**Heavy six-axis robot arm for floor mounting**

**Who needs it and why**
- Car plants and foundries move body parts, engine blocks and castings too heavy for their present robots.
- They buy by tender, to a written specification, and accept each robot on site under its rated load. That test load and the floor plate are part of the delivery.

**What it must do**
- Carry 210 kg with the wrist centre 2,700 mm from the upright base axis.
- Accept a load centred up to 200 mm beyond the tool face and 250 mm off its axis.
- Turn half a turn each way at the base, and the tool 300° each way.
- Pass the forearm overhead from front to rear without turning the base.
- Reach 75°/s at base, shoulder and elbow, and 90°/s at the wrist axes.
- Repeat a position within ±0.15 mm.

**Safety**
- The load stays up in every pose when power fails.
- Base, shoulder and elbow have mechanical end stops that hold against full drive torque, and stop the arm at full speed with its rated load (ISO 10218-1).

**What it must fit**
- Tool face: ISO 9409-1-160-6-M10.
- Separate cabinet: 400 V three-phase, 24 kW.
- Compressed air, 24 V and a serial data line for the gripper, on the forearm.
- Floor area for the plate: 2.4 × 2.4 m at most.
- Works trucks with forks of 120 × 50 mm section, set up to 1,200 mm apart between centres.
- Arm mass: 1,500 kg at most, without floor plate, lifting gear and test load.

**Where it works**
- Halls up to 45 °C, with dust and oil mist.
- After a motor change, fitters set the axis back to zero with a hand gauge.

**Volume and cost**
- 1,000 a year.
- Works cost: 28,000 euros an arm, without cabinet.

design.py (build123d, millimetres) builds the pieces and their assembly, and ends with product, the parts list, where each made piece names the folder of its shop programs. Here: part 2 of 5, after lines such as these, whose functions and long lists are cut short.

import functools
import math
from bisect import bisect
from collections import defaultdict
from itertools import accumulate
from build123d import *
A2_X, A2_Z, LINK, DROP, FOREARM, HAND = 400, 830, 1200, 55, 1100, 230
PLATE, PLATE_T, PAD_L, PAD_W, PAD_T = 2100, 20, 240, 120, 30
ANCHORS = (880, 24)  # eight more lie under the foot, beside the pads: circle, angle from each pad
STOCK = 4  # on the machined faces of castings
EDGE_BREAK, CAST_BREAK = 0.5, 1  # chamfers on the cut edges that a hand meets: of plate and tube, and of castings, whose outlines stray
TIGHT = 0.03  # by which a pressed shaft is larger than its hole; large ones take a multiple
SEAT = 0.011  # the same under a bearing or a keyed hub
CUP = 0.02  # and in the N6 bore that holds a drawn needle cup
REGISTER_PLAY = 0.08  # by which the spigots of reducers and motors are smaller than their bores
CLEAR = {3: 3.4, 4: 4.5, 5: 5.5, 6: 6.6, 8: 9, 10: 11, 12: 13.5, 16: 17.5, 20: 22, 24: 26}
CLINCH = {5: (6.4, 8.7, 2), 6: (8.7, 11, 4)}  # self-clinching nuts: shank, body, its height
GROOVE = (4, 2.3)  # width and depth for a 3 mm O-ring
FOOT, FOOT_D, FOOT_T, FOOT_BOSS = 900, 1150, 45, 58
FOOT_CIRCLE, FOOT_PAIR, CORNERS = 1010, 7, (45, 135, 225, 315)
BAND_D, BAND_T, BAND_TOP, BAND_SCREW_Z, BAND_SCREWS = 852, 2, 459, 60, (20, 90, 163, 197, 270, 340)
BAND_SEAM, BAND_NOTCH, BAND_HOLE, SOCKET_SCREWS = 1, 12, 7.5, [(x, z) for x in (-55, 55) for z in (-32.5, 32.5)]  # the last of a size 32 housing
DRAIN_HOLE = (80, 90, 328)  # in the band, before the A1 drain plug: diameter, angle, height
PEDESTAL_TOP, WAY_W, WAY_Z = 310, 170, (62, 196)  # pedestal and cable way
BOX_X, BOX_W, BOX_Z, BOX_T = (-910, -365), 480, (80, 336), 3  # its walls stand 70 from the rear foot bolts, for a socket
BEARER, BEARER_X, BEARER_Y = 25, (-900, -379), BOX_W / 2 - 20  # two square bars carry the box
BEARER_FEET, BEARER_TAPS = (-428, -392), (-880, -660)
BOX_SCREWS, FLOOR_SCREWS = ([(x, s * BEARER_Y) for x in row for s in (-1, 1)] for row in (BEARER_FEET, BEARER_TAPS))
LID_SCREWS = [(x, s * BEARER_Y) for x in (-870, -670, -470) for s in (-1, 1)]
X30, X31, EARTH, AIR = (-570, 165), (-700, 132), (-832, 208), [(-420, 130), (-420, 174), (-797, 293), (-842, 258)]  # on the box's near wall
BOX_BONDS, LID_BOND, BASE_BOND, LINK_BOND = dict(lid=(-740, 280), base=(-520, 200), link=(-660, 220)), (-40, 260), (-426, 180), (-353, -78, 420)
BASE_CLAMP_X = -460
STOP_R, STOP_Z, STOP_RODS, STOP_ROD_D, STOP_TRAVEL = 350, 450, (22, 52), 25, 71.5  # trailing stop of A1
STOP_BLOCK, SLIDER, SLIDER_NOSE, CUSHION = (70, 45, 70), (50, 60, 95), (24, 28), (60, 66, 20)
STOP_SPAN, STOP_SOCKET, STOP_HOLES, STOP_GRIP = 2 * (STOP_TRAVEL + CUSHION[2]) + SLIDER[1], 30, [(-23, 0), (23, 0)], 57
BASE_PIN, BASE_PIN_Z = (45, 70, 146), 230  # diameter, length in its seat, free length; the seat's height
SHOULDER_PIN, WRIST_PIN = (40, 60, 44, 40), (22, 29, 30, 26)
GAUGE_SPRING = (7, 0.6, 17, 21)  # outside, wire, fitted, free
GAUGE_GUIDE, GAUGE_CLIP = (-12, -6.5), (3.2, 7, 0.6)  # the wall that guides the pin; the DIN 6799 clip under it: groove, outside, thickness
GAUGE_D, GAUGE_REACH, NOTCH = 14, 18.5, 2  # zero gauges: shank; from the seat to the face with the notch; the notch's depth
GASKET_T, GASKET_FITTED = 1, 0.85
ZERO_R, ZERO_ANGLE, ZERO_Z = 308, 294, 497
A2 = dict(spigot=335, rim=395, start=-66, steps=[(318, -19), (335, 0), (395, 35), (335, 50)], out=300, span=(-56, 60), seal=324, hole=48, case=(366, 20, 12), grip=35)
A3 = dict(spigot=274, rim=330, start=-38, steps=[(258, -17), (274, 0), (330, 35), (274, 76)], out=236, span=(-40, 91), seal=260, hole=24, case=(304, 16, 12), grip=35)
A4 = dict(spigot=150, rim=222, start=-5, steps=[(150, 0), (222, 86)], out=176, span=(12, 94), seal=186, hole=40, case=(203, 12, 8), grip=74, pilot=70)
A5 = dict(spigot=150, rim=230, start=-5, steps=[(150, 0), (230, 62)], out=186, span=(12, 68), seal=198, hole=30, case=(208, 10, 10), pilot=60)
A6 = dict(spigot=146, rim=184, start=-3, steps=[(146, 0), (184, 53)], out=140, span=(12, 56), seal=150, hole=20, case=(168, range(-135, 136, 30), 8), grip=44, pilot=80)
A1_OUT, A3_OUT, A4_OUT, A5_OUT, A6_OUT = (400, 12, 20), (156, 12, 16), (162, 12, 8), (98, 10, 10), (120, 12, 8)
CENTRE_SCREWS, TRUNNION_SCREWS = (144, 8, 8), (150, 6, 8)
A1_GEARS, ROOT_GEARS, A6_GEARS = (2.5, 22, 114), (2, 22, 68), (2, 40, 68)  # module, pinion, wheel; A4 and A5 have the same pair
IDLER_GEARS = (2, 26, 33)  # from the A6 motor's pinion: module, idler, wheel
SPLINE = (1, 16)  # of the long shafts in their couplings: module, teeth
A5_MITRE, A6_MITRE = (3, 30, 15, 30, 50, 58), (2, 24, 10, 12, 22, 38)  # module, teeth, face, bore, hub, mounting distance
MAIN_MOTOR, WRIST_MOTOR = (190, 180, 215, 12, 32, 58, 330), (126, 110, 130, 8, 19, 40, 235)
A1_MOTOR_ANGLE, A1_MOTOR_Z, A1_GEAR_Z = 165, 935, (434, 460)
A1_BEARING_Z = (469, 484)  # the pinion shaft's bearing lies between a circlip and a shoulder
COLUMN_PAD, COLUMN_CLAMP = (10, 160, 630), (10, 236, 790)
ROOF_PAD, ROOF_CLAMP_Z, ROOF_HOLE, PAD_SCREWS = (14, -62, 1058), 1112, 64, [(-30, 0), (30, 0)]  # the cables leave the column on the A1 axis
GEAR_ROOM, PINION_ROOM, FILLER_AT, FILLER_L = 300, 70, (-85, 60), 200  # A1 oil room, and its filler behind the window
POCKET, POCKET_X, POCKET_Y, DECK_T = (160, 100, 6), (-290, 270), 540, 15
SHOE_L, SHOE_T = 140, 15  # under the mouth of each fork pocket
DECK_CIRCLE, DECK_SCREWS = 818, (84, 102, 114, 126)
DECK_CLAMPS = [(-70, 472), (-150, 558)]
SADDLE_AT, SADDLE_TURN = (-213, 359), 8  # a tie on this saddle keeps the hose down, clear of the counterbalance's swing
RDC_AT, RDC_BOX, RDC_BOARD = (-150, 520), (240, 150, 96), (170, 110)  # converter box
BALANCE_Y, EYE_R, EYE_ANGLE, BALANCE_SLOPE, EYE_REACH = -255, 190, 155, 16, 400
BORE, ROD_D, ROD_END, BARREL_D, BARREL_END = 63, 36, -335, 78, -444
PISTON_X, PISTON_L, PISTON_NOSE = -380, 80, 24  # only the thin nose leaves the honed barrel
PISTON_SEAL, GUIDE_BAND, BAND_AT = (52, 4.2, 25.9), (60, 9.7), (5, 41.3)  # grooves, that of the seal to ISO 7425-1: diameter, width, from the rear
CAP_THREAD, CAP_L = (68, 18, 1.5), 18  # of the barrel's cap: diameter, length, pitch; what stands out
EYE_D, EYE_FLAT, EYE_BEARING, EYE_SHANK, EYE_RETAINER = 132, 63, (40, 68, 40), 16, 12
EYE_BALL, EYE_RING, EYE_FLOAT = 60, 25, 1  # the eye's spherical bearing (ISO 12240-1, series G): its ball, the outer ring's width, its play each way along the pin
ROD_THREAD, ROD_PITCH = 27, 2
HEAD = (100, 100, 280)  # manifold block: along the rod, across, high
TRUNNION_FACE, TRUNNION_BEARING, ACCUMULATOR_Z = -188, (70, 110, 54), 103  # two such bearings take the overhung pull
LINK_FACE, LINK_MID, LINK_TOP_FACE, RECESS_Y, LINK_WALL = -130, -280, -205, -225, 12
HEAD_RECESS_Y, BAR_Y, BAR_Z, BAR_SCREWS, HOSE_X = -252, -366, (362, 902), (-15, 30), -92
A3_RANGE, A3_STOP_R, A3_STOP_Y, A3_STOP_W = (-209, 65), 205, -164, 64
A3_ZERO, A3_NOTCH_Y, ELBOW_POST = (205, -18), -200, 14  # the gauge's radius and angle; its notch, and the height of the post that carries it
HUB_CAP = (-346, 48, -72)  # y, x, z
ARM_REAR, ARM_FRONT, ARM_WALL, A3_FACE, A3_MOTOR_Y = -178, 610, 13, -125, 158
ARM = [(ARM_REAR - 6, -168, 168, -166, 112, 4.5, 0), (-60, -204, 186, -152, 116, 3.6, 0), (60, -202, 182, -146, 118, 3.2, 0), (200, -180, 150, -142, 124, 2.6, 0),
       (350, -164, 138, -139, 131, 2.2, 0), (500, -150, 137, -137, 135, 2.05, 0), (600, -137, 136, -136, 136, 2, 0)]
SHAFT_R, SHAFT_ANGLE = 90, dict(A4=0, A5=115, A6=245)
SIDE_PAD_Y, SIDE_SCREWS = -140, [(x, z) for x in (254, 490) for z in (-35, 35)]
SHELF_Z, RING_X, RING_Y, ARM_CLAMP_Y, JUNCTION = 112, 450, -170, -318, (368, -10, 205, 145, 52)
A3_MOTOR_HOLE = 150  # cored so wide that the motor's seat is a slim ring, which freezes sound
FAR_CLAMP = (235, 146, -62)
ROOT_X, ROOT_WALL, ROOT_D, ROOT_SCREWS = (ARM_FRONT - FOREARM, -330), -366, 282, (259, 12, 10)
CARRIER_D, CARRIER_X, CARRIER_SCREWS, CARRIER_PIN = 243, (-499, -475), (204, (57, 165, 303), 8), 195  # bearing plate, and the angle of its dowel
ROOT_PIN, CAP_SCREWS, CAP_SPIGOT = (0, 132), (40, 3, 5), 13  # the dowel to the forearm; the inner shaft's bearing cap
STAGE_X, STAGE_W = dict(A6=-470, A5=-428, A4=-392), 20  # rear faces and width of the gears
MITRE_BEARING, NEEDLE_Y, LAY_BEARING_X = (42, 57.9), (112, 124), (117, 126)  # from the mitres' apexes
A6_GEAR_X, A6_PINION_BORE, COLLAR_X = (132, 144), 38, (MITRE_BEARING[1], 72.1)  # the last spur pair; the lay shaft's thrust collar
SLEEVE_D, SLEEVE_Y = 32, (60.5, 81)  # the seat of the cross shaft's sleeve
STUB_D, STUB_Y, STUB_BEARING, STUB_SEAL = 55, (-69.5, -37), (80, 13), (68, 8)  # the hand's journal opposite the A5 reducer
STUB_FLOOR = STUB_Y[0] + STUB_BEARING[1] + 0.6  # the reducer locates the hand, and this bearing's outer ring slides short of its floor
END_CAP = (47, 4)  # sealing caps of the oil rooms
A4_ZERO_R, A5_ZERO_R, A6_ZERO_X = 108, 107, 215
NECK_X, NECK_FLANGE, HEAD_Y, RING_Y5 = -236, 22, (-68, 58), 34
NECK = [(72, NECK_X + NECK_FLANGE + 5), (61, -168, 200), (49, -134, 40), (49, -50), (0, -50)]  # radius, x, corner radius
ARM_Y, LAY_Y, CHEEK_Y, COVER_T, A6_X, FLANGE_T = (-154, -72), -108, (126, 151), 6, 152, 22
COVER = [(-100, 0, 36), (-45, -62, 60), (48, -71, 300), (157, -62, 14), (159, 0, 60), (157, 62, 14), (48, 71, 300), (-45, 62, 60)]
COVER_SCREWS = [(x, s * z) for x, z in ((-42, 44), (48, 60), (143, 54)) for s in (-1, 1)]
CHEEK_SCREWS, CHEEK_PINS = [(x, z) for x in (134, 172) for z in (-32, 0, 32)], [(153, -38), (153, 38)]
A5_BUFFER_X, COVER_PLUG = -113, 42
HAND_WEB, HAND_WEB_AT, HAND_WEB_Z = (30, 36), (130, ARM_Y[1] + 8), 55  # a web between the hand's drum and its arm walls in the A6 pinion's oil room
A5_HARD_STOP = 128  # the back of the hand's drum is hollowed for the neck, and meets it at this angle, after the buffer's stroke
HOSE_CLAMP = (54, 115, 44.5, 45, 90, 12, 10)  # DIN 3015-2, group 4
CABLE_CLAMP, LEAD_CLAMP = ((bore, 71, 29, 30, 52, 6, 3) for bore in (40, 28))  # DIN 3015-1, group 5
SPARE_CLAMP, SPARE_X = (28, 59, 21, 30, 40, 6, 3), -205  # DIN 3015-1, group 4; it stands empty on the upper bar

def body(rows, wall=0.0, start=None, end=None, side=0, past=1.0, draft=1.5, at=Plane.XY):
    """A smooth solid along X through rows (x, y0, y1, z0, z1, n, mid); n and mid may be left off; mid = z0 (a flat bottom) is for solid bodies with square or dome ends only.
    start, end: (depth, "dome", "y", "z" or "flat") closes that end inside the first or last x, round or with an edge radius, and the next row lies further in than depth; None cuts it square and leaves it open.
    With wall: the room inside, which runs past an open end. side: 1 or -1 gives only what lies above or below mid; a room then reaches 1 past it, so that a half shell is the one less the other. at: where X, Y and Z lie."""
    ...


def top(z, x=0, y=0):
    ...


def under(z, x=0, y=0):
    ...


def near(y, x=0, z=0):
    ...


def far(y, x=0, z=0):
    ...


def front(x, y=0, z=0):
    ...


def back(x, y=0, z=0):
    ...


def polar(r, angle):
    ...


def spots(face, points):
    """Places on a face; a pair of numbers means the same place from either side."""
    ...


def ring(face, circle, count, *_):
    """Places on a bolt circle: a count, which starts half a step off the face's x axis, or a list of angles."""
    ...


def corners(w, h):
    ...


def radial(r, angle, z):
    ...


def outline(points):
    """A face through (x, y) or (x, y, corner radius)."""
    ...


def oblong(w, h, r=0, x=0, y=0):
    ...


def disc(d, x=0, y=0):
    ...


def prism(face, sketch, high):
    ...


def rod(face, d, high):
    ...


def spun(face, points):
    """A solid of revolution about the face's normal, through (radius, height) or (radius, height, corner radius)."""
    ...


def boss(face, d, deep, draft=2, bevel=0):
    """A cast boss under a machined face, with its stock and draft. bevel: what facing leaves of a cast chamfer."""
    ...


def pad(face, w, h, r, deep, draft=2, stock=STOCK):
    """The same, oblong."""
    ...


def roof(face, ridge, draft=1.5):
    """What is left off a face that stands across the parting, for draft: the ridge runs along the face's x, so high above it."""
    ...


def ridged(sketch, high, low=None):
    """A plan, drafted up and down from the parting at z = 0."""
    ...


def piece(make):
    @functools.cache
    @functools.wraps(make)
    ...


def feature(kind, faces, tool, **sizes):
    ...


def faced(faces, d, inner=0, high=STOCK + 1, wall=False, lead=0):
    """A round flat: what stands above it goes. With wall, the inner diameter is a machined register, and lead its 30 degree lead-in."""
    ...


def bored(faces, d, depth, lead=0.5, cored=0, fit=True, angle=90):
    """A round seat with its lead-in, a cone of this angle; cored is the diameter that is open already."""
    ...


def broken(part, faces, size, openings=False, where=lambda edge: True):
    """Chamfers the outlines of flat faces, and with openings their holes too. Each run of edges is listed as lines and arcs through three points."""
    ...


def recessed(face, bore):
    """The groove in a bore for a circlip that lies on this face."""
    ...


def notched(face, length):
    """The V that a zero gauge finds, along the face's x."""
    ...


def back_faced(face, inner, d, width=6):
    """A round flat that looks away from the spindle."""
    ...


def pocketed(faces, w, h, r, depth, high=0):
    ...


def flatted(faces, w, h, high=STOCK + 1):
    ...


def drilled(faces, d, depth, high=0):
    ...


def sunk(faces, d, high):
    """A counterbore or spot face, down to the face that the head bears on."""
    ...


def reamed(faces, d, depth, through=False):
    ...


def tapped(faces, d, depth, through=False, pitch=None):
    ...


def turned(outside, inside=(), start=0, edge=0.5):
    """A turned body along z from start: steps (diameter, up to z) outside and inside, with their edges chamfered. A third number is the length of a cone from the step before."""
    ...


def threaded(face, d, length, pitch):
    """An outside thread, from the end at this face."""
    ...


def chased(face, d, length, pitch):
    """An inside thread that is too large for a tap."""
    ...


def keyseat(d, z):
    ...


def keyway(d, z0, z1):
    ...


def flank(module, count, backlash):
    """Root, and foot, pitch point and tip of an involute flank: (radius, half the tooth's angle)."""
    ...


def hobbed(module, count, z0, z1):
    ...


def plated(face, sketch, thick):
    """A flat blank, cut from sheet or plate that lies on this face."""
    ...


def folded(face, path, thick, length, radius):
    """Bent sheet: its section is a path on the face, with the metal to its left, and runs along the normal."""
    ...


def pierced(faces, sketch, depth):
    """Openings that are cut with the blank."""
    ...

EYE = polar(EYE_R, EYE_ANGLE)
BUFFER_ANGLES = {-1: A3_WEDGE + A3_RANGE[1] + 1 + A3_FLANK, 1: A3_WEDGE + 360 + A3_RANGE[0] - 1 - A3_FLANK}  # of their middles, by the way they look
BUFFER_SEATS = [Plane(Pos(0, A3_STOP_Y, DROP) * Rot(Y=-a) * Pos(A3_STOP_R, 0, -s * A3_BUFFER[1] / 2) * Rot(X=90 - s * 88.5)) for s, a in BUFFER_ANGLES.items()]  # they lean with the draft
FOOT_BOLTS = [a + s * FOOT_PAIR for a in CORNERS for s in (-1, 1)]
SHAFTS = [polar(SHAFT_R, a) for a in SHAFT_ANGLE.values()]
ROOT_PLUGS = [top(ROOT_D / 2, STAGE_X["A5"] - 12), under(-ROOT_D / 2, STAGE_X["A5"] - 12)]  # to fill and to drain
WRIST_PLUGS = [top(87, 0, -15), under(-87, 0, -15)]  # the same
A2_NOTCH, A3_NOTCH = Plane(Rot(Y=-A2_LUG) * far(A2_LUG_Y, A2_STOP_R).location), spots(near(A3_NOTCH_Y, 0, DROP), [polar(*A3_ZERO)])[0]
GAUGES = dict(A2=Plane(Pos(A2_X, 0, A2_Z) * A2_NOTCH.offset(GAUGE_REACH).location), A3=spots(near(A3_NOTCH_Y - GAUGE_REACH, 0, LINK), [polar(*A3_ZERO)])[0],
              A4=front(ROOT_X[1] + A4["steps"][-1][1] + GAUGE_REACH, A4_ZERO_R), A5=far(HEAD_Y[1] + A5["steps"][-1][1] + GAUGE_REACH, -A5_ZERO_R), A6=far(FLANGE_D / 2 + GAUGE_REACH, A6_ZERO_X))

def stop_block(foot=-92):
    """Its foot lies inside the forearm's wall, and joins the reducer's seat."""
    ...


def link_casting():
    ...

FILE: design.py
@piece
def make_link_arm():
    skin, cores = link_casting()
    hub, head = far(LINK_FACE), far(LINK_TOP_FACE, 0, LINK)
    with BuildPart() as link:
        add(skin)
        for core in cores:
            add(core, mode=Mode.SUBTRACT)
        faced(hub, 420, 310)
        broken(link, hub, CAST_BREAK)
        bored(hub, A2["spigot"], 20, 1, cored=320)
        tapped(ring(hub, *A2["case"]), 12, 24)
        faced(head, 330)
        bored(head, A3["out"], 11, 1)
        drilled(ring(head.offset(-11), *A3_OUT), CLEAR[16], 38)
        sunk(ring(near(HEAD_RECESS_Y, 0, LINK), *A3_OUT), 28, 4)
        faced(A2_NOTCH, 60)
        notched(A2_NOTCH, 56)
        sunk(GAUGES["A3"], 22, STOCK + 1)
        reamed(GAUGES["A3"], GAUGE_D, 14, through=True)
        sunk(near(*LINK_BOND), 28, 5)
        tapped(near(*LINK_BOND), 8, 25)
        faced(near(*HUB_CAP), 62)
        drilled(near(*HUB_CAP), 40, 30)  # lets the core's sand out
        faced(near(RECESS_Y, *EYE), 104)
        bored(near(RECESS_Y, *EYE), EYE_BEARING[0], EYE_SHANK + 1, 1)
        tapped(near(RECESS_Y + EYE_SHANK + 1, *EYE), 20, 36)
        flatted([near(BAR_Y, sum(BAR_SCREWS) / 2, z) for z in BAR_Z], 96, 48)
        tapped([near(BAR_Y, x, z) for x in BAR_SCREWS for z in BAR_Z], 10, 18)
    return link.part


@functools.cache
def forearm_casting():
    elbow = far(0, 0, DROP)
    clamp = far(FAR_CLAMP[1], FAR_CLAMP[0], FAR_CLAMP[2])
    webs = [Pos(Z=DROP) * Rot(Y=12 * s - a) * pad(near(A3_FACE + 3, A3_STOP_R - 20), 90, 60, 20, 40, stock=0) for s, a in BUFFER_ANGLES.items()]  # tie the stop block to the reducer's seat
    chamfered = [(162, A3_FACE - STOCK), (167, A3_FACE + CAST_BREAK)]  # that seat's edge, cast so as the block is in a cutter's way
    with BuildPart() as skin:
        add(body(ARM, at=Plane.XZ))
        add(roof(radial(-ARM_REAR, 180, 0), 5.5, 1.2), mode=Mode.SUBTRACT)
        add(spun(front(0), [(0, 500), (128, 500), (ROOT_D / 2 + 0.5, 585, 150), (ROOT_D / 2, ARM_FRONT + 2), (0, ARM_FRONT + 8)]))
        add(spun(elbow, [(0, A3_FACE - STOCK), *chamfered, (172, 0), (168, 70, 120), (132.5, A3_MOTOR_Y + 2 * STOCK), (0, A3_MOTOR_Y + 2 * STOCK)]))
        add([*webs, stop_block(), pad(clamp, 36, 80, 12, 60, 4), *[boss(f, 30, 30, 8) for f in spots(near(SIDE_PAD_Y), SIDE_SCREWS)]])
        add(spun(elbow, [(0, -140), (134, -140), (132, -82, 4), (0, -82)]), mode=Mode.SUBTRACT)
    with BuildPart() as room:
        add(body(ARM, ARM_WALL, at=Plane.XZ))
        add(spun(elbow, [(0, -60), (155, -60, 10), (157, 0), (153, 68, 100), (127, 132), (0, 132)]))
        add([rod(near(-69, 0, DROP), 340, 80), rod(far(A3_MOTOR_Y - 30, 0, DROP), 262, 60), rod(back(ARM_REAR + 24), 600, 50)], mode=Mode.SUBTRACT)
        add(spun(front(0), [(112, 620), (112, 574), (150, 520), (150, 620)]), mode=Mode.SUBTRACT)
        add([*webs, stop_block(), prism(clamp, oblong(36, 80, 12), -40), *[rod(f, 30, -34) for f in spots(near(SIDE_PAD_Y), SIDE_SCREWS)]], mode=Mode.SUBTRACT)
        add([rod(front(560), 224, 160), rod(far(100, 0, DROP), A3_MOTOR_HOLE, 130)])
    return skin.part, [room.part]


@piece
def make_forearm():
    skin, cores = forearm_casting()
    seat, motor, motors = near(A3_FACE, 0, DROP), far(A3_MOTOR_Y, 0, DROP), spots(back(ARM_REAR), SHAFTS)
    clamp = far(FAR_CLAMP[1], FAR_CLAMP[0], FAR_CLAMP[2])
    with BuildPart() as arm:
        add(skin)
        add(cores, mode=Mode.SUBTRACT)
        faced(seat, 339, 250)
        bored(seat, A3["spigot"], 18, 1, cored=260)
        tapped(ring(seat, *A3["case"]), 12, 28)
        bored(near(-82, 0, DROP), 40, 14, 0)
        tapped(BUFFER_SEATS, 12, 20)
        faced(motor, 280, A3_MOTOR_HOLE - 10, high=2 * STOCK + 1)
        bored(motor, MAIN_MOTOR[1], 5, cored=A3_MOTOR_HOLE - 10)
        tapped(ring(motor, MAIN_MOTOR[2], 4), 12, 24)
        sunk(A3_NOTCH.offset(-ELBOW_POST), 30, ELBOW_POST)
        reamed(A3_NOTCH.offset(-ELBOW_POST), 20, 32)
        flatted(back(ARM_REAR, 27), 300, 360, 9)
        broken(arm, back(ARM_REAR), CAST_BREAK)
        bored(motors, WRIST_MOTOR[1], 5)
        bored([f.offset(-5) for f in motors], 48, 20, 0, fit=False)
        tapped([s for f in motors for s in ring(f, WRIST_MOTOR[2], 4)], 8, 18.5)
        faced(front(ARM_FRONT), ROOT_D + 10, 210)
        broken(arm, front(ARM_FRONT), CAST_BREAK)
        bored(front(ARM_FRONT), CARRIER_D, ROOT_X[0] - CARRIER_X[0] + 0.5, 1, cored=215)
        reamed(front(ARM_FRONT, *ROOT_PIN), 8, 12)
        tapped(ring(front(ARM_FRONT), *ROOT_SCREWS), 10, 23)
        sunk(spots(near(SIDE_PAD_Y), SIDE_SCREWS), 31.5, 5)
        tapped(spots(near(SIDE_PAD_Y), SIDE_SCREWS), 8, 18)
        flatted(clamp, 44, 90)
        tapped(spots(clamp, [(0, s * LEAD_CLAMP[4] / 2) for s in (-1, 1)]), LEAD_CLAMP[5], 21)
    return arm.part


@functools.cache
def root_casting():
    rear, nose = ROOT_X[0] - STOCK, ROOT_X[1] + STOCK
    room = spun(front(0), [(0, rear - 40), (115, rear - 40), (119, rear), (117, ROOT_WALL - STOCK, 3), (31, ROOT_WALL - STOCK, 3), (27, nose + 30), (0, nose + 30)])
    lugs = [Rot(X=a) * prism(front(CARRIER_X[1] - STOCK, CARRIER_SCREWS[0] / 2 + 13), oblong(50, 24, 11), 130) for a in (*CARRIER_SCREWS[1], CARRIER_PIN)]
    return spun(front(0), [(0, rear), (ROOT_D / 2 + 0.5, rear), (ROOT_D / 2 - 3, nose), (0, nose)]), [room.cut(*lugs)]


@piece
def make_wrist_root():
    skin, cores = root_casting()
    rear, nose, wall = back(ROOT_X[0]), front(ROOT_X[1]), back(ROOT_WALL)
    with BuildPart() as root:
        add(skin)
        add(cores, mode=Mode.SUBTRACT)
        faced(rear, ROOT_D + 8, 225)
        bored(rear, CARRIER_D, CARRIER_X[1] - ROOT_X[0], 1.2, cored=176, angle=60)
        faced(nose, ROOT_D + 8)
        broken(root, [rear, nose], CAST_BREAK)
        bored(nose, A4["spigot"], 6)
        sunk(spots(wall, SHAFTS), 40, 5)
        bored(spots(wall, SHAFTS), 32, 9, 0)
        bored([f.offset(-9) for f in spots(wall, SHAFTS)], 26, 2, 0, fit=False)
        tapped(ring(nose, *A4["case"]), 8, 18)
        tapped(ring(back(CARRIER_X[1]), *CARRIER_SCREWS), 8, 23)
        reamed([back(CARRIER_X[1], *polar(CARRIER_SCREWS[0] / 2, CARRIER_PIN)), back(ROOT_X[0], *ROOT_PIN)], 8, 14)
        tapped(ROOT_PLUGS, 10, 26, True, 1)
        for end in (rear, nose):
            drilled(ring(end, *ROOT_SCREWS), CLEAR[10], 81)
    return root.part


@functools.cache
def wrist_casting():
    flange = [(88.5, NECK_X - 6), (96, NECK_X + 1.5), (96, NECK_X + NECK_FLANGE - 1.5), (92.5, NECK_X + NECK_FLANGE + 2)]  # its chamfers are cast, as the gauge's ear is in a cutter's way
    with BuildPart() as skin:
        add(spun(front(0), [(0, NECK_X - 6), *flange, *NECK]) - roof(back(NECK_X), 5))
        drum = spun(far(0), [(0, HEAD_Y[0] - 6), (76, HEAD_Y[0] - 6), (87, HEAD_Y[0] + 12, 12), (87, RING_Y5 - 5, 5), (115, RING_Y5 - 2, 3), (115, HEAD_Y[1] + 6), (0, HEAD_Y[1] + 6)])
        add(drum - roof(near(HEAD_Y[0]), 5) - roof(far(HEAD_Y[1]), 5))
        add(rod(near(-20, A5_BUFFER_X), 40, 52))
        add(ridged(oblong(19, 38, 0, NECK_X + 5, A4_ZERO_R - 6), 13))
    with BuildPart() as room:
        add(spun(far(0), [(0, -100), (30, -100), (30, -47.9), (39, -47.9), (44, -52), (71, -52, 8), (71, 110), (0, 110)]))
        add(spun(front(0), [(0, -280), (21, -280), (21, -212), (52, -204, 8), (34, -134, 20), (34, -104, 6), (19, -98), (19, -40), (0, -40)]))
    return skin.part, [room.part]


A5_SCREWS = range(-135, 136, 15)  # the neck takes the rest of the circle


@piece
def make_wrist_body():
    skin, cores = wrist_casting()
    rear, side, seat = back(NECK_X), near(HEAD_Y[0]), far(HEAD_Y[1])
    with BuildPart() as wrist:
        add(skin)
        add(cores, mode=Mode.SUBTRACT)
        faced(rear, 250, high=7)
        bored(rear, A4["pilot"], 5)  # the pilot ends short of its floor, so that the flange seats
        bored(rear.offset(-5), 47, 147)
        drilled(rear.offset(-152), 41, 17)
        drilled(ring(rear, *A4_OUT), CLEAR[8], NECK_FLANGE + 4)
        back_faced(rear.offset(-NECK_FLANGE), 146, 200)
        back_faced(back(GAUGES["A4"].origin.X), 2 * A4_ZERO_R - 22, 250)
        reamed(back(NECK_X, A4_ZERO_R), GAUGE_D, 11, through=True)
        tapped(WRIST_PLUGS, 10, 17, True, 1)
        faced(seat, 240, 130, 7)
        broken(wrist, seat, CAST_BREAK)
        bored(seat, A5["spigot"], 6, cored=138)
        drilled(ring(seat, A5["case"][0], A5_SCREWS), CLEAR[10], HEAD_Y[1] - RING_Y5)
        sunk(ring(near(RING_Y5), A5["case"][0], A5_SCREWS), 18, 6)
        faced(side, 170, high=7)
        bored(side, STUB_BEARING[0], STUB_FLOOR - HEAD_Y[0], cored=56)
        bored(near(STUB_FLOOR), STUB_SEAL[0], STUB_SEAL[1] + 1.5, cored=56)
        sunk(near(HEAD_Y[0], A5_BUFFER_X), 44, 5)
        bored(near(HEAD_Y[0], A5_BUFFER_X), WRIST_PIN[0], WRIST_PIN[1] + 1)
    return wrist.part


@functools.cache
def tilting_casting():
    with BuildPart() as skin:
        add(prism(near(ARM_Y[1] + 2), outline(COVER), 92) & ridged(oblong(300, 87, 0, 20, ARM_Y[1] - 43.5), 80))
        drum = spun(front(0), [(0, 118.5), (78, 118.5), (93, 138, 6), (93, A6_X + 6), (0, A6_X + 6)])
        web = ridged(oblong(*HAND_WEB, 0, *HAND_WEB_AT), HAND_WEB_Z)
        add(drum + web - roof(back(119.5), 0) - roof(front(A6_X), 5))
        add(prism(far(50, 154), oblong(70, 100, 12), 90) & ridged(oblong(68, 81, 0, 154, 90.5), 60))
        add(ridged(oblong(48, 17.5, 0, A6_ZERO_X - 11, GAUGES["A6"].origin.Y + STOCK - 8.75), 14))
        add(spun(far(0), [(0, -76), (31, -76), (30.4, STUB_Y[1] + 2), (0, STUB_Y[1] + 3)]))
        add([Rot(Y=s * A5_HARD_STOP) * spun(front(0), [(0, NECK_X), *NECK]) for s in (-1, 1)], mode=Mode.SUBTRACT)
    with BuildPart() as room:
        add(spun(front(0), [(0, 128), (74, 128, 6), (74, 146), (69, 146), (69, 210), (0, 210)]))
        add([prism(near(-30, 138), oblong(20, 92, 4), 170), prism(near(-83, 3), oblong(74, 68, 26), 117), prism(near(-170, 35), oblong(240, 90, 4), 30)])
        add([prism(near(-84, 92), oblong(36, 96, 12), 116), rod(near(-84, -62), 34, 116)])
    return skin.part, [room.part]


@piece
def make_tilting_body():
    skin, cores = tilting_casting()
    side, nose, cheek, stub = near(ARM_Y[0]), front(A6_X), far(CHEEK_Y[0]), far(STUB_Y[1])
    with BuildPart() as tilting:
        add(skin)
        add(cores, mode=Mode.SUBTRACT)
        flatted(near(ARM_Y[0], 32), 270, 156, 7)
        broken(tilting, side, EDGE_BREAK)
        tapped(spots(side, COVER_SCREWS), 6, 12)
        pocketed(near(ARM_Y[0], 84), 112, 24, 10, 12)  # lets the oil from room to room
        tapped(near(ARM_Y[0] + 12, sum(COLLAR_X) / 2), 6, 17.5, through=True)
        faced(near(-SLEEVE_Y[1]), 62)
        faced(stub, STUB_D + 14)
        faced(far(STUB_Y[0]), STUB_D + 42, STUB_D + SEAT, STUB_Y[1] - STUB_Y[0], wall=True, lead=1.5)  # larger than the mitre gear, which passes the seal first
        bored(stub, 35, STUB_Y[1] + SLEEVE_Y[0])
        recessed(far(-MITRE_BEARING[0]), 35)
        bored(far(-SLEEVE_Y[0]), SLEEVE_D, SLEEVE_Y[1] - SLEEVE_Y[0] + 3, 0)
        sunk(GAUGES["A6"], 22, STOCK + 1)
        reamed(GAUGES["A6"], GAUGE_D, 14, through=True)
        flatted(far(CHEEK_Y[0], 154), 84, 112, 7)
        tapped(spots(cheek, CHEEK_SCREWS), 12, 21)
        reamed(spots(cheek, CHEEK_PINS), 10, 15)
        faced(nose, A6["rim"] + 6, high=40)
        bored(nose, A6["spigot"], 7, cored=134)
        tapped(ring(nose, *A6["case"]), 8, 13)
        bored(front(160, LAY_Y), END_CAP[0], 13, 0)
        bored(front(128, LAY_Y), 37, 20)
        bored(front(76, LAY_Y), 35, 76 - MITRE_BEARING[0], 0)
        drilled(front(MITRE_BEARING[0], LAY_Y), 29, 4)
    return tilting.part


RDC_LID = corners(RDC_BOX[0] - 20, RDC_BOX[1] - 20)
RDC_POSTS = corners(RDC_BOARD[0] - 10, RDC_BOARD[1] - 10) + [(0, s * (RDC_BOARD[1] / 2 - 5)) for s in (-1, 1)]
RDC_SOCKETS, RDC_DATA = [(x, y) for y in (41, -41) for x in (-56, -24, 8)], (-76, 0)
RDC_FEET, RDC_FLOOR, RDC_GLAND_Z = [(-102, 0), (102, 0)], 16, 66


@functools.cache
def converter_casting():
    length, width, high = RDC_BOX
    with BuildPart() as room:
        add(pad(under(7), length - 17, width - 17, 6, high - 5, 1.5, 0))
        fillet(room.edges().group_by(Axis.Z)[0], 3)
        add([rod(f, 14, high) for f in spots(top(4), RDC_LID)], mode=Mode.SUBTRACT)
        add([boss(f, 9, 11, 3) for f in spots(top(RDC_FLOOR), RDC_POSTS)], mode=Mode.SUBTRACT)
        add(pad(top(high + 30), length - 40, width - 40, 10, 30, 4, 0))
    return pad(under(0), length - 6, width - 6, 10, high + 2, 1.5, 2), [room.part]


@piece
def make_converter_box():
    length, width, high = RDC_BOX
    skin, cores = converter_casting()
    with BuildPart() as box:
        add(skin)
        add(cores, mode=Mode.SUBTRACT)
        flatted(under(0), length + 10, width + 10, 3)
        flatted(top(high), length + 10, width + 10, 3)
        tapped(spots(top(high), RDC_LID), 5, 12)
        sunk(spots(top(RDC_FLOOR), RDC_POSTS), 12, 5)
        tapped(spots(under(0), RDC_POSTS), 3, RDC_FLOOR, through=True)
        drilled(spots(under(0), RDC_FEET), CLEAR[8], 7)
        sunk(spots(top(6), RDC_FEET), 15, 2)
        sunk(front(length / 2 - 2, 0, RDC_GLAND_Z), 44, 3)
        tapped(front(length / 2 - 2, 0, RDC_GLAND_Z), 32, 7, through=True, pitch=1.5)
    return box.part


# ---- Floor plate, band and connector box
@piece
def make_floor_plate():
    with BuildPart() as plate:
        plated(top(0), oblong(PLATE, PLATE, 20), PLATE_T)
        pierced(spots(top(PLATE_T), corners(PLATE - 240, PLATE - 240)), disc(34), PLATE_T)  # for anchors
        pierced(ring(top(PLATE_T), ANCHORS[0], [a + s * ANCHORS[1] for a in CORNERS for s in (-1, 1)]), disc(22), PLATE_T)
        pierced(ring(top(PLATE_T), FOOT_CIRCLE, [*FOOT_BOLTS, *CORNERS]), disc(30), PLATE_T)  # taps and reamers run out into these
        broken(plate, top(PLATE_T), EDGE_BREAK, True, lambda edge: edge.center().length > FOOT_D / 2)  # all that the foot doesn't cover
    return plate.part


@piece
def make_foundation_pad():
    inward, aside = polar(FOOT_CIRCLE / 2, FOOT_PAIR)
    with BuildPart() as block:
        extrude(oblong(PAD_W, PAD_L), PAD_T)
        flatted(top(PAD_T), PAD_W + 10, PAD_L + 10, 2)
        broken(block, top(PAD_T), EDGE_BREAK)
        tapped([top(PAD_T, inward - FOOT_CIRCLE / 2, s * aside) for s in (-1, 1)], 24, PAD_T, through=True)
        reamed(top(PAD_T), 20, PAD_T, through=True)
    return block.part

@piece
def make_base_band():
    high = BAND_TOP - FOOT_T
    with BuildPart() as band:
        with BuildSketch():
            Circle(BAND_D / 2 + BAND_T)
            Circle(BAND_D / 2, mode=Mode.SUBTRACT)
        extrude(amount=high)
        pierced(back(-BAND_D / 2 - 5, 0, high / 2), oblong(BAND_SEAM, high + 2), 10)  # the seam stays open: the band springs over its seat, and off it for service
        add(prism(top(0), outline([(0, 0), polar(BAND_D, 180 - BAND_NOTCH), polar(BAND_D, 180 + BAND_NOTCH)]), WAY_Z[1] - FOOT_T), mode=Mode.SUBTRACT)
        pierced([radial(BAND_D / 2 + 5, a, BAND_SCREW_Z - FOOT_T) for a in BAND_SCREWS], disc(BAND_HOLE), 10)
        pierced(radial(BAND_D / 2 + 5, DRAIN_HOLE[1], DRAIN_HOLE[2] - FOOT_T), disc(DRAIN_HOLE[0]), 10)
    return band.part


BASE_CLAMP_NUTS = [under(BOX_Z[0], BASE_CLAMP_X, s * CABLE_CLAMP[4] / 2) for s in (-1, 1)]


@piece
def make_connector_box():
    side, (low, high) = BOX_W / 2, BOX_Z
    wall = near(-side)
    with BuildPart() as box:
        folded(front(BOX_X[0]), [(40 - side, high), (-side, high), (-side, low), (side, low), (side, high), (side - 40, high)], BOX_T, BOX_X[1] - BOX_X[0], BOX_T)
        pierced(top(high + 1), disc(BAND_D + 10), high)
        pierced(spots(under(low), BOX_SCREWS), disc(12), BOX_T)
        pierced(spots(top(high), BOX_SCREWS), disc(18), BOX_T)  # let screws and key through
        pierced(spots(under(low), FLOOR_SCREWS), disc(CLEAR[8]), BOX_T)
        pierced(BASE_CLAMP_NUTS, disc(CLINCH[6][0]), BOX_T)
        pierced(under(low, *BASE_BOND), disc(32), BOX_T)
        pierced(spots(far(side), BOX_BONDS.values()), disc(CLEAR[8]), BOX_T)
        pierced(spots(wall, [X30]), oblong(84, 72, 4), BOX_T)
        pierced(spots(wall, [X31]), disc(25.4), BOX_T)
        pierced(spots(wall, [EARTH]), disc(CLEAR[8]), BOX_T)
        pierced(spots(wall, AIR), disc(20.4), BOX_T)
        pierced(spots(near(-side, *X30), SOCKET_SCREWS), disc(CLINCH[5][0]), BOX_T)
        pierced(spots(top(high), LID_SCREWS), disc(CLINCH[6][0]), BOX_T)
        broken(box, back(BOX_X[0]), EDGE_BREAK)
    return box.part


@piece
def make_box_bearer():
    with BuildPart() as bearer:
        extrude(oblong(BEARER_X[1] - BEARER_X[0], BEARER, 0, sum(BEARER_X) / 2), BEARER)
        drilled([under(0, x) for x in BEARER_FEET], CLEAR[10], BEARER)
        tapped([under(0, x) for x in BEARER_TAPS], 8, BEARER, through=True)
    return bearer.part


@piece
def make_connector_box_lid():
    rear, (low, high) = BOX_X[0] - BOX_T, BOX_Z
    with BuildPart() as lid:
        folded(near(BOX_W / 2), [(rear, low), (rear, high), (BOX_X[1], high)], BOX_T, BOX_W, BOX_T)
        pierced(under(high), disc(BAND_D + 10), BOX_T)
        pierced(spots(under(high), LID_SCREWS), disc(7.5), BOX_T)
        pierced(front(rear, *LID_BOND), disc(CLEAR[8]), BOX_T)
        free = lambda edge: edge.bounding_box().size.Y < BOX_W - 1 or (edge.center() - (rear - BOX_T, 0, low)).length < 1  # not at the bend, nor against the box's floor
        broken(lid, [top(high + BOX_T), under(high), back(rear - BOX_T), front(rear)], EDGE_BREAK, where=free)
    return lid.part


# ---- Stops and zero gauges
@piece
def make_stop_block():
    with BuildPart() as block:
        extrude(oblong(*STOP_BLOCK[:2]), -STOP_BLOCK[2])
        drilled(spots(top(0), STOP_HOLES), CLEAR[12], STOP_BLOCK[2])
        sunk(spots(under(-STOP_GRIP), STOP_HOLES), 19, STOP_BLOCK[2] - STOP_GRIP)
        reamed([far(STOP_BLOCK[1] / 2, 0, -z) for z in STOP_RODS], STOP_ROD_D, STOP_SOCKET + 0.5)
    return block.part


@piece
def make_stop_slider():
    (wide, length, high), (nose, drop) = SLIDER, SLIDER_NOSE
    with BuildPart() as slider:
        extrude(top(-3) * oblong(wide, length), -high)
        pocketed([under(-3 - high, 0, s * (nose + 24) / 2) for s in (-1, 1)], wide + 24, 24, 10, drop)
        reamed([far(length / 2, 0, -z) for z in STOP_RODS], STOP_ROD_D + 0.5, length, through=True)
    return slider.part


@piece
def make_stop_cushion():
    with BuildPart() as cushion:
        plated(top(0), oblong(*CUSHION[:2], 4), CUSHION[2])
        pierced([top(CUSHION[2], 0, z - sum(STOP_RODS) / 2) for z in STOP_RODS], disc(STOP_ROD_D + 0.5), CUSHION[2])
    return cushion.part


@piece
def make_stop_rod():
    with BuildPart() as guide:
        turned([(STOP_ROD_D, STOP_SPAN + 2 * STOP_SOCKET)])
    return guide.part


def stop_pin(shank, length, d, high):
    with BuildPart() as pin:
        turned([(shank + 1.5 * TIGHT, 0), (d, high)], start=-length, edge=1)
    return pin.part


@piece
def make_base_stop_pin():
    """It has no shoulder, so that it bends and doesn't snap."""
    d, seated_length, high = BASE_PIN
    with BuildPart() as pin:
        turned([(d + 1.5 * TIGHT, high)], start=-seated_length, edge=1.5)
    return pin.part


@piece
def make_shoulder_stop_pin():
    return stop_pin(*SHOULDER_PIN)


@piece
def make_wrist_stop_pin():
    return stop_pin(*WRIST_PIN)


def notch_post(high):
    with BuildPart() as post:
        turned([(20 + TIGHT, 0), (25, high)], start=-30)
        notched(top(high), 30)
    return post.part


@piece
def make_notch_post():
    return notch_post(ZERO_Z - 2.5 - PEDESTAL_TOP)


@piece
def make_elbow_notch_post():
    return notch_post(ELBOW_POST)


@piece
def make_gauge_cartridge():
    with BuildPart() as cartridge:
        turned([(14 + TIGHT, 0), (20, 5), (14.2, 7.5), (16, 14)], [(9, GAUGE_GUIDE[0]), (4.1, GAUGE_GUIDE[1]), (9, 14)], -17)
        threaded(top(14), 16, 6.5, 1)
    return cartridge.part


@piece
def make_gauge_pin():
    groove, _, thick = GAUGE_CLIP
    span = (GAUGE_GUIDE[0] - thick - 0.05, GAUGE_GUIDE[0])
    with BuildPart() as pin:
        turned([(4, GAUGE_GUIDE[1] + GAUGE_SPRING[2]), (8.6, 13.5)], start=-17, edge=0.8)
        feature("roll", top(0), spun(top(0), [(groove / 2, span[0]), (3, span[0]), (3, span[1]), (groove / 2, span[1])]), d=groove, span=span)
    return pin.part


@piece
def make_gauge_clip():
    groove, outside, thick = GAUGE_CLIP
    with BuildPart() as clip:
        extrude(disc(outside), thick)
        pierced(top(thick), disc(groove), thick)
        pierced(top(thick), oblong(outside, 2.7, 0, outside / 2), thick)
    return clip.part


@piece
def make_gauge_spring():
    outer, wire, fitted, _ = GAUGE_SPRING
    with BuildPart() as spring:
        turned([(outer, fitted)], [(outer - 2 * wire, fitted)], edge=0)
    return spring.part


# ---- Shafts and gears
def wheel(gears, which, wide, bore, hub=()):
    module, count = gears[0], gears[which]
    with BuildPart() as gear:
        turned([(module * (count + 2), wide), *hub], [(bore, hub[0][1] if hub else wide)])
        hobbed(module, count, 0, wide)
        keyway(bore, 0, hub[0][1] if hub else wide)
    return gear.part


@piece
def make_a1_centre_gear():
    module, _, count = A1_GEARS
    wide = A1_GEAR_Z[1] - A1_GEAR_Z[0]
    with BuildPart() as gear:
        turned([(module * (count + 2), wide)], [(122, wide - 9), (164, wide)])
        drilled(ring(under(0), *CENTRE_SCREWS), CLEAR[8], wide - 9)
        hobbed(module, count, 0, wide)
    return gear.part


@piece
def make_a1_pinion():
    return wheel(A1_GEARS, 1, 26, 22, [(33, A1_BEARING_Z[0] - A1_GEAR_Z[0])])


@piece
def make_wrist_pinion():
    return wheel(ROOT_GEARS, 1, STAGE_W, 19.98)  # bored small, as its shaft has a bearing's size


@piece
def make_a4_wheel():
    """Its hub holds the hollow shaft's rear bearing."""
    module, _, count = ROOT_GEARS
    with BuildPart() as gear:
        turned([(62, 0), (module * (count + 2), STAGE_W)], [(47, 0), (A4["hole"], STAGE_W)], -13)
        hobbed(module, count, 0, STAGE_W)
        keyway(A4["hole"], 0, STAGE_W)
    return gear.part


@piece
def make_a5_wheel():
    return wheel(ROOT_GEARS, 2, STAGE_W, 24.98, [(33, STAGE_W + 3)])


@piece
def make_a6_first_wheel():
    return wheel(IDLER_GEARS, 2, STAGE_W, 11.98)


@piece
def make_a6_idler():
    module, count, _ = IDLER_GEARS
    with BuildPart() as gear:
        turned([(module * (count + 2), STAGE_W - 1)], [(28, 3), (32 - SEAT, STAGE_W - 1)], 1)
        hobbed(module, count, 1, STAGE_W - 1)
    return gear.part


@piece
def make_a6_pinion():
    return wheel(A6_GEARS, 1, A6_GEAR_X[1] - A6_GEAR_X[0], A6_PINION_BORE)


@piece
def make_a6_wheel():
    return wheel(A6_GEARS, 2, A6_GEAR_X[1] - A6_GEAR_X[0], A6["hole"])


# Shafts: start, steps (diameter, up to), keyseats (diameter, at)
PINION_SHAFT = (A1_GEAR_Z[0], [(22 + TIGHT, A1_BEARING_Z[0] + 0.2), (25 + SEAT, A1_BEARING_Z[1]), (30, A1_BEARING_Z[1] + 1), (32, 500, 2), (35, 822), (31.97, 873)], [(22, 449), (32, 848)])
SPLINE_X, PLATE_BEARING_X, INNER_BEARING_X = (-1229, -1198), CARRIER_X[1] - 9, CARRIER_X[0] + CAP_SPIGOT
LONG_SHAFT = (ARM_REAR - FOREARM + 44, [(12, SPLINE_X[0]), (SPLINE[0] * (SPLINE[1] + 2), SPLINE_X[1]), (13, SPLINE_X[1] + 14), (22, PLATE_BEARING_X), (20 + SEAT, ROOT_WALL), (15 + SEAT, ROOT_WALL + 9)],
              [(20, x + STAGE_W / 2) for x in STAGE_X.values()])
HOLLOW_X = (STAGE_X["A6"] + STAGE_W + 4, -A6_MITRE[5] - 1.5)
HOLLOW_SHAFT = (HOLLOW_X[0], [(25 + SEAT, -220), (30, -216), (34, -97), (30 + SEAT, HOLLOW_X[1])], [(25, STAGE_X["A5"] + STAGE_W / 2), (30, -49.5)])
INNER_SHAFT = (INNER_BEARING_X + 0.3, [(10 + SEAT, INNER_BEARING_X + 9), (12, -A6_MITRE[5]), (12 + TIGHT, -20)], [(12, STAGE_X["A6"] + STAGE_W / 2), (12, -29)])
MITRE_SEAT = [(12 + SEAT, A6_MITRE[5] + 0.2), (15 + SEAT, MITRE_BEARING[1])]
CROSS_SHAFT = (20.3, [*MITRE_SEAT, (18, NEEDLE_Y[1] + 1), (16, 128, 2), (12 + SEAT, 145.7)], [(12, 29), (12, 137)])
LAY_SHAFT = (20, [*MITRE_SEAT, (19.8, LAY_BEARING_X[0] - 1), (20 + SEAT, LAY_BEARING_X[1]), (24, 129), (A6_PINION_BORE + TIGHT, 147)], [(12, 29), (A6_PINION_BORE, sum(A6_GEAR_X) / 2)])


def shaft(sizes, inside=(), screw_at=None, spline=None):
    start, steps, seats = sizes
    with BuildPart() as spindle:
        turned(steps, inside, start)
        for d, z in seats:
            keyseat(d, z)
        if screw_at:
            tapped(screw_at, 4, 12)
        if spline:
            hobbed(*SPLINE, *spline)
    return spindle.part


@piece
def make_a1_pinion_shaft():
    return shaft(PINION_SHAFT)


@piece
def make_long_shaft():
    return shaft(LONG_SHAFT, spline=SPLINE_X)


@piece
def make_hollow_shaft():
    rear, nose = HOLLOW_X
    return shaft(HOLLOW_SHAFT, [(19, rear + 5.5), (16 - CUP, rear + 16), (13, nose - 10), (16 - CUP, nose)])


@piece
def make_inner_shaft():
    return shaft(INNER_SHAFT, screw_at=under(INNER_SHAFT[0]))


@piece
def make_cross_shaft():
    return shaft(CROSS_SHAFT, screw_at=[under(CROSS_SHAFT[0]), top(CROSS_SHAFT[1][-1][1])])


@piece
def make_cross_shaft_sleeve():
    """It carries the needle bearing out to the outer mitre gear's teeth, and holds the seal between the two oil rooms."""
    with BuildPart() as tube:
        turned([(34.9, SLEEVE_Y[0]), (SLEEVE_D + TIGHT, SLEEVE_Y[1]), (30, NEEDLE_Y[1])], [(28, MITRE_BEARING[1] + 7.6), (21, NEEDLE_Y[0]), (24 - CUP, NEEDLE_Y[1])], MITRE_BEARING[1])
    return tube.part


@piece
def make_lay_shaft():
    return shaft(LAY_SHAFT)


GRUB_Z = 16  # set screw over the key of a coupling, from its free end


def sleeve(d, bore, length, coupling=False, edge=0.5):
    with BuildPart() as tube:
        turned([(d, length)], [(bore, length)], edge=edge)
        if coupling:
            keyway(bore, 0, length)
            tapped(front(d / 2, 0, GRUB_Z), 6, (d - bore) / 2, through=True)
    return tube.part


@piece
def make_a1_coupling():
    return sleeve(54, MAIN_MOTOR[4], 96, True)


@piece
def make_wrist_coupling():
    """It stays on the motor. The long shaft's nose finds its mouth, and the spline slides in and needs no screw."""
    (module, count), length = SPLINE, 64
    side = [*flank(module, count, 0)[1:3], (module * (count / 2 + 0.5), 4.3), (module * (count / 2 + 1.2), 1.5)]
    side.insert(0, (side[0][0] - 0.6 * module, side[0][1]))
    teeth = [polar(r, 360 * k / count + s * half) for k in range(count) for s in (-1, 1) for r, half in side[::-s]]
    with BuildPart() as coupling:
        turned([(35, length)], [(module * (count - 1.5), length / 2), (WRIST_MOTOR[4] - SEAT, length)], edge=1.5)
        feature("spline", top(0), prism(top(0), outline(teeth), length / 2), points=teeth, span=(0, length / 2))
        keyway(WRIST_MOTOR[4], 0, length)
    return coupling.part


# The spacers take the mitre gears' thrust, and their length sets the backlash
@piece
def make_a5_gear_spacer():
    return sleeve(35, 30.1, 26, edge=0.3)


@piece
def make_a6_gear_spacer():
    return sleeve(20, 15.1, MITRE_BEARING[0] - A6_MITRE[5], edge=0.3)


@piece
def make_thrust_collar():
    """It takes the lay shaft's thrust from the outer ring, so that both bearings can be a push fit. A set screw stands in its groove."""
    length = COLLAR_X[1] - COLLAR_X[0]
    with BuildPart() as collar:
        turned([(34.96, 4), (32.5, length - 4), (34.96, length)], [(29, length)], edge=0.3)
    return collar.part


IDLER_SEAT = STAGE_X["A6"] + 3 - CARRIER_X[1]


@piece
def make_a6_idler_post():
    with BuildPart() as post:
        turned([(16 + 1.5 * TIGHT, 0), (18, IDLER_SEAT), (12, IDLER_SEAT + 15.7)], start=-18)
        tapped(top(IDLER_SEAT + 15.7), 4, 12)
    return post.part


@piece
def make_shaft_guard():
    with BuildPart() as guard:
        turned([(70, 430)], [(66, 430)], edge=0)
        drilled(front(35, 0, 345), 12, 4)  # over the coupling's set screw
    return guard.part


@piece
def make_cable_tube():
    with BuildPart() as tube:
        turned([(110, 22), (112, 184), (110 + 3 * TIGHT, 214)], [(104, 214)])
    return tube.part


@piece
def make_filler_pipe():
    with BuildPart() as pipe:
        turned([(20 + 1.5 * TIGHT, 34), (22, FILLER_L)], [(10, FILLER_L)])
        tapped(top(FILLER_L), 12, 13, pitch=1.5)
    return pipe.part


def idler_place():
    """In mesh with the A6 motor's pinion and with the wheel on the inner shaft."""
    module, idler, driven = IDLER_GEARS
    inner, outer = module * (idler + driven) / 2, module * (idler + ROOT_GEARS[1]) / 2
    return polar(inner, SHAFT_ANGLE["A6"] + math.degrees(math.acos((SHAFT_R**2 + inner**2 - outer**2) / (2 * SHAFT_R * inner))))


@piece
def make_bearing_plate():
    """The rear wall of the wrist root's oil room."""
    thick, d = CARRIER_X[1] - CARRIER_X[0], CARRIER_D - REGISTER_PLAY
    with BuildPart() as plate:
        turned([(d, 16), (CARRIER_D - 2 * GROOVE[1], 16 + GROOVE[0]), (d, thick)])
        bored(spots(top(thick), SHAFTS), 37, 9)
        bored(spots(top(thick - 9), SHAFTS), 32, thick - 9, 0, fit=False)
        bored(spots(under(0), SHAFTS), 35, 7)
        bored(under(0), 26, CAP_SPIGOT + 8, 1, angle=60)
        bored(under(CAP_SPIGOT + 8), 22, thick - CAP_SPIGOT - 8, 0, fit=False)
        tapped(ring(under(0), *CAP_SCREWS), 5, 14)
        drilled(ring(under(0), *CARRIER_SCREWS), CLEAR[8], thick)
        bored(top(thick, *idler_place()), 16, 19)
        pocketed(Plane(Rot(Z=CARRIER_PIN) * top(thick, CARRIER_SCREWS[0] / 2).location), 16, 8.03, 3, 8)
    return plate.part


@piece
def make_bearing_cap():
    with BuildPart() as cap:
        turned([(52, 0), (25.95, 3), (22.9, 5.7), (25.95, CAP_SPIGOT)], start=-5, edge=0.3)
        drilled(ring(top(0), *CAP_SCREWS), CLEAR[5], 5)
        sunk(top(CAP_SPIGOT - 5), 20, 5)
    return cap.part


# ---- Fork pockets, brackets and the converter
@piece
def make_fork_pocket():
    wide, high, wall = POCKET
    with BuildPart() as pocket:
        with BuildSketch(front(0)):
            RectangleRounded(wide, high, 2 * wall)
            RectangleRounded(wide - 2 * wall, high - 2 * wall, wall, mode=Mode.SUBTRACT)
        extrude(amount=POCKET_X[1] - POCKET_X[0])
        broken(pocket, [back(0), front(POCKET_X[1] - POCKET_X[0])], EDGE_BREAK, openings=True)
    return pocket.part


@piece
def make_pocket_shoe():
    with BuildPart() as shoe:
        plated(top(0), oblong(SHOE_L, POCKET[0] - 8, 5), SHOE_T)
    return shoe.part


@piece
def make_pocket_plate():
    edge = POCKET_Y + POCKET[0] / 2
    with BuildPart() as plate:
        plated(top(0), outline([(POCKET_X[0] + 8, 290, 8), (100, 290), (100, edge, 20), (POCKET_X[0] + 8, edge, 20)]), DECK_T)
        pierced(top(DECK_T), disc(772), DECK_T)
        pierced(ring(top(DECK_T), DECK_CIRCLE, DECK_SCREWS), disc(CLEAR[16]), DECK_T)
        tapped([top(DECK_T, x, y + s * HOSE_CLAMP[4] / 2) for x, y in DECK_CLAMPS for s in (-1, 1)], HOSE_CLAMP[5], DECK_T, through=True)
        tapped(spots(top(DECK_T, *RDC_AT), RDC_FEET), 8, DECK_T, through=True)
        tapped(top(DECK_T, *SADDLE_AT), 6, DECK_T, through=True)
        broken(plate, [top(DECK_T), under(0)], EDGE_BREAK)
    return plate.part


@piece
def make_clamp_bracket():
    (x, y, z), (_, wall, high) = COLUMN_CLAMP, COLUMN_PAD
    shelf = z - HOSE_CLAMP[2]
    with BuildPart() as bracket:
        folded(front(x - 45), [(y + 62, shelf), (wall, shelf), (wall, high - 18)], 5, 90, 6)
        pierced(spots(near(wall, x, high), PAD_SCREWS), disc(CLEAR[8]), 5)
        pierced([top(shelf, x, y + s * HOSE_CLAMP[4] / 2) for s in (-1, 1)], disc(CLEAR[HOSE_CLAMP[5]]), 5)
    return bracket.part


ROOF_CLAMP_NUTS = [near(-CABLE_CLAMP[2] - 5, s * CABLE_CLAMP[4] / 2, ROOF_CLAMP_Z) for s in (-1, 1)]


@piece
def make_roof_bracket():
    (x, y, z), wall = ROOF_PAD, -CABLE_CLAMP[2]
    with BuildPart() as bracket:
        folded(front(-40), [(y - 18, z), (wall, z), (wall, ROOF_CLAMP_Z + 18)], 5, x + 84, 6)
        pierced(spots(under(z, x, y), PAD_SCREWS), disc(CLEAR[8]), 5)
        pierced(ROOF_CLAMP_NUTS, disc(CLINCH[6][0]), 5)
    return bracket.part


@piece
def make_hose_bar():
    with BuildPart() as bar:
        plated(top(0), outline([(-250, -20, 6), (50, -20, 6), (50, 58, 6), (-35, 58, 6), (-35, 20, 6), (-250, 20, 6)]), 10)
        pierced([top(10, x) for x in BAR_SCREWS], disc(CLEAR[10]), 10)
        for x, sizes in ((HOSE_X, HOSE_CLAMP), (SPARE_X, SPARE_CLAMP)):
            tapped([top(10, x + s * sizes[4] / 2) for s in (-1, 1)], sizes[5], 10, through=True)
    return bar.part


JUNCTION_SCREWS = corners(JUNCTION[2] - 24, JUNCTION[3] - 24)


@piece
def make_forearm_bracket():
    with BuildPart() as bracket:
        folded(front(240), [(SIDE_PAD_Y, -85), (SIDE_PAD_Y, SHELF_Z), (ARM_CLAMP_Y - 28, SHELF_Z)], 5, 276, 6)
        pierced(far(SIDE_PAD_Y, 280, SHELF_Z + 20), oblong(200, 90), 300)
        pierced(spots(far(SIDE_PAD_Y), SIDE_SCREWS), disc(CLEAR[8]), 5)
        pierced([top(SHELF_Z, RING_X + s * 48, RING_Y) for s in (-1, 1)], disc(CLEAR[8]), 5)
        pierced([top(SHELF_Z, RING_X + s * HOSE_CLAMP[4] / 2, ARM_CLAMP_Y) for s in (-1, 1)], disc(CLEAR[HOSE_CLAMP[5]]), 5)
        tapped(spots(far(SIDE_PAD_Y, *JUNCTION[:2]), JUNCTION_SCREWS), 5, 5, through=True)
    return bracket.part


RING_SCREW = (59, 84)


@piece
def make_ring_holder():
    """Slit at the front, where a screw draws it shut on a hose."""
    x, z = RING_SCREW
    with BuildPart() as holder:
        with BuildSketch(mode=Mode.PRIVATE) as shape:
            add(outline([(-62, 0), (62, 0), (70, 30, 8), (70, z), (51, z), (51, 108, 6), (29, 128, 8), (-29, 128, 8), (-70, 87, 8), (-70, 30, 8)]))
            add([disc(84, 0, 58), oblong(60, 3, 0, 60, 66)], mode=Mode.SUBTRACT)
        plated(top(-10), shape.sketch.face(), 20)
        tapped([near(0, s * 48) for s in (-1, 1)], 8, 18)
        drilled(far(z, x), CLEAR[6], z - 67.5)
        tapped(far(64.5, x), 6, 19)
    return holder.part


@piece
def make_converter_lid():
    with BuildPart() as lid:
        plated(top(0), oblong(*RDC_BOX[:2], 13), 3)
        pierced(spots(top(3), RDC_LID), disc(CLEAR[5]), 3)
    return lid.part


def gasket(shape, window, screws, d):
    with BuildPart() as sheet:
        plated(top(0), shape, GASKET_T)
        pierced(top(GASKET_T), window, GASKET_T)
        pierced(spots(top(GASKET_T), screws), disc(CLEAR[d]), GASKET_T)
    return sheet.part


@piece
def make_converter_gasket():
    return gasket(oblong(*RDC_BOX[:2], 13), oblong(RDC_BOX[0] - 20, RDC_BOX[1] - 20, 30), RDC_LID, 5)


@piece
def make_converter_board():
    with BuildPart() as board:
        extrude(oblong(*RDC_BOARD), 1.6)
        pierced(spots(top(1.6), RDC_POSTS), disc(3.2), 1.6)
    return board.part


# ---- Counterbalance
# Oil on the rod's side of the piston (2100 mm2) works against 1.8 l of nitrogen, filled to 120 bar at 20 C. With the link arm level it settles at 190 bar and 40 kN.
# That gives A2 3300 N m upright and 5500 level, of the 11400 that weight and payload ask there.
# A whole stroke at top speed gives 255 bar from 20 C, and 290 bar and 61 kN from 55 C. The vessels bear 350 bar, at which a disc bursts.
# The worst pose is the link arm upright with the forearm over backward: 7550 N m, or 32 of the A2 motor's lasting 36. Without gas, its brake holds 11750.
SHROUD_SCREWS = [(30, -54), (30, 54)]


@piece
def make_cylinder_head():
    rear, nose = back(-HEAD[0] / 2), front(HEAD[0] / 2)
    ports = [(0, -ACCUMULATOR_Z), (0, ACCUMULATOR_Z)]
    with BuildPart() as head:
        Box(*HEAD)
        bored(rear, BARREL_D + 0.2, 12, fit=False)
        bored(rear.offset(-12), BORE, 28, 0, fit=False)
        bored(rear.offset(-40), 48, HEAD[0] - 40, 2.2, fit=False, angle=60)
        bored(nose, 50, HEAD[0] - 40, 0)  # after welding, in line with the honed barrel
        drilled(top(HEAD[2] / 2, -22), 10, HEAD[2] / 2 - 28)
        drilled(under(-HEAD[2] / 2, -22), 10, HEAD[2] / 2 - 28)
        tapped([top(HEAD[2] / 2, -22), under(-HEAD[2] / 2, -22)], 12, 12, pitch=1.5)
        drilled(spots(nose, ports), 10, HEAD[0])
        tapped(spots(rear, ports), 18, 15, pitch=1.5)
        tapped(spots(nose, ports), 12, 12, pitch=1.5)
        bored(far(HEAD[1] / 2), 60, 8, fit=False)
        tapped(spots(near(-HEAD[1] / 2), SHROUD_SCREWS), 10, 21)
    return head.part


@piece
def make_trunnion():
    collar = TRUNNION_FACE - BALANCE_Y - HEAD[1] / 2
    end = collar + 2 * TRUNNION_BEARING[2] - 0.5
    with BuildPart() as trunnion:
        turned([(59.8, 0), (66, 1.5), (82, collar, 8), (69, collar + 3), (TRUNNION_BEARING[0] + SEAT, end)], start=-7, edge=1)  # bevelled for its weld, relieved for the grinding wheel
        tapped(top(end), 16, 28)
    return trunnion.part


@piece
def make_cylinder_barrel():
    (d, length, pitch), end = CAP_THREAD, 12 - HEAD[0] / 2 - BARREL_END
    with BuildPart() as barrel:
        turned([(BARREL_D, end)], [(d - pitch, length + 4), (BORE, end, 6.5)], edge=0)  # a 15 degree cone leads the seal in
        chased(under(0), *CAP_THREAD)
    return barrel.part


@piece
def make_barrel_cap():
    """It holds the gas-loaded piston when the eye is off its pin."""
    d, length, pitch = CAP_THREAD
    with BuildPart() as cap:
        turned([(30, -8), (BARREL_D, 0), (d - 2.4, 3), (d, length)], start=-CAP_L, edge=1)
        threaded(top(length), d, length - 3, pitch)
        tapped(under(-CAP_L), 10, 19)
        drilled(ring(top(length), 46, 2), 6, length + 8)  # they vent the room behind the piston, and take a pin spanner
    return cap.part


@piece
def make_rod_guide():
    with BuildPart() as guide:
        # The press fit closes the bore by 0.05, which leaves 0.06 of play over the rod's chrome. The nose holds the wiper and the boot
        turned([(60, 0), (50 + 2 * TIGHT, 10), (45.2, 14), (50 + 2 * TIGHT, 60), (49.6, 74)], [(46, 2), (ROD_D + 0.15, 70), (44, 74)], -5)
    return guide.part


@piece
def make_piston():
    with BuildPart() as piston:
        land, grooves = BORE - 0.6, sorted([PISTON_SEAL, *[(*GUIDE_BAND, z) for z in BAND_AT]], key=lambda groove: groove[2])
        turned([*[part for d, wide, z in grooves for part in ((land, z), (d, z + wide))], (land, PISTON_L - PISTON_NOSE), (56, PISTON_L)], edge=0.3)
        tapped(top(PISTON_L), ROD_THREAD, 38.5, pitch=ROD_PITCH)  # blind, so that no oil passes the thread
    return piston.part


@piece
def make_piston_rod():
    neck, relief = EYE_REACH - EYE_FLAT, ROD_THREAD - 1.5 * ROD_PITCH
    with BuildPart() as spindle:
        turned([(ROD_THREAD, ROD_END + 30), (relief, PISTON_X + PISTON_L), (ROD_D, neck), (relief, neck + 4), (ROD_THREAD, neck + 28)], start=ROD_END, edge=1)
        threaded(under(ROD_END), ROD_THREAD, 30, ROD_PITCH)
        threaded(top(neck + 28), ROD_THREAD, 24, ROD_PITCH)
    return spindle.part


@piece
def make_rod_eye():
    """Its shoulder lies toward the link arm, so that it can't leave the bearing."""
    _, d, wide = EYE_BEARING
    with BuildPart() as eye:
        turned([(EYE_D, wide / 2)], [(d - 5, -EYE_RING / 2), (d - TIGHT, wide / 2)], -wide / 2, 0.8)
        sunk(back(-EYE_FLAT), 42, 4)
        tapped(back(-EYE_FLAT), ROD_THREAD, 33, through=True, pitch=ROD_PITCH)
    return eye.part


@piece
def make_eye_pin():
    """A flanged sleeve, along which the eye finds its place. Its M20 screw clamps it to the link arm with 190 kN, so that the flange stays down under the pull."""
    d, seat = EYE_BEARING[0], EYE_BEARING[2] + 2 * EYE_FLOAT
    collar = RECESS_Y - BALANCE_Y - seat / 2
    with BuildPart() as pin:
        turned([(d + TIGHT, 0), (70, 7), (48, collar), (d - 0.02, collar + seat)], [(21, collar + seat)], -EYE_SHANK, 1)
    return pin.part


def washer(d, hole, thick, screws=()):
    with BuildPart() as plate:
        plated(top(0), disc(d), thick)
        pierced(top(thick), disc(hole), thick)
        if screws:
            pierced(ring(top(thick), *screws), disc(CLEAR[screws[2]]), thick)
    return plate.part


@piece
def make_eye_retainer():
    return sleeve(48, 21, EYE_RETAINER)
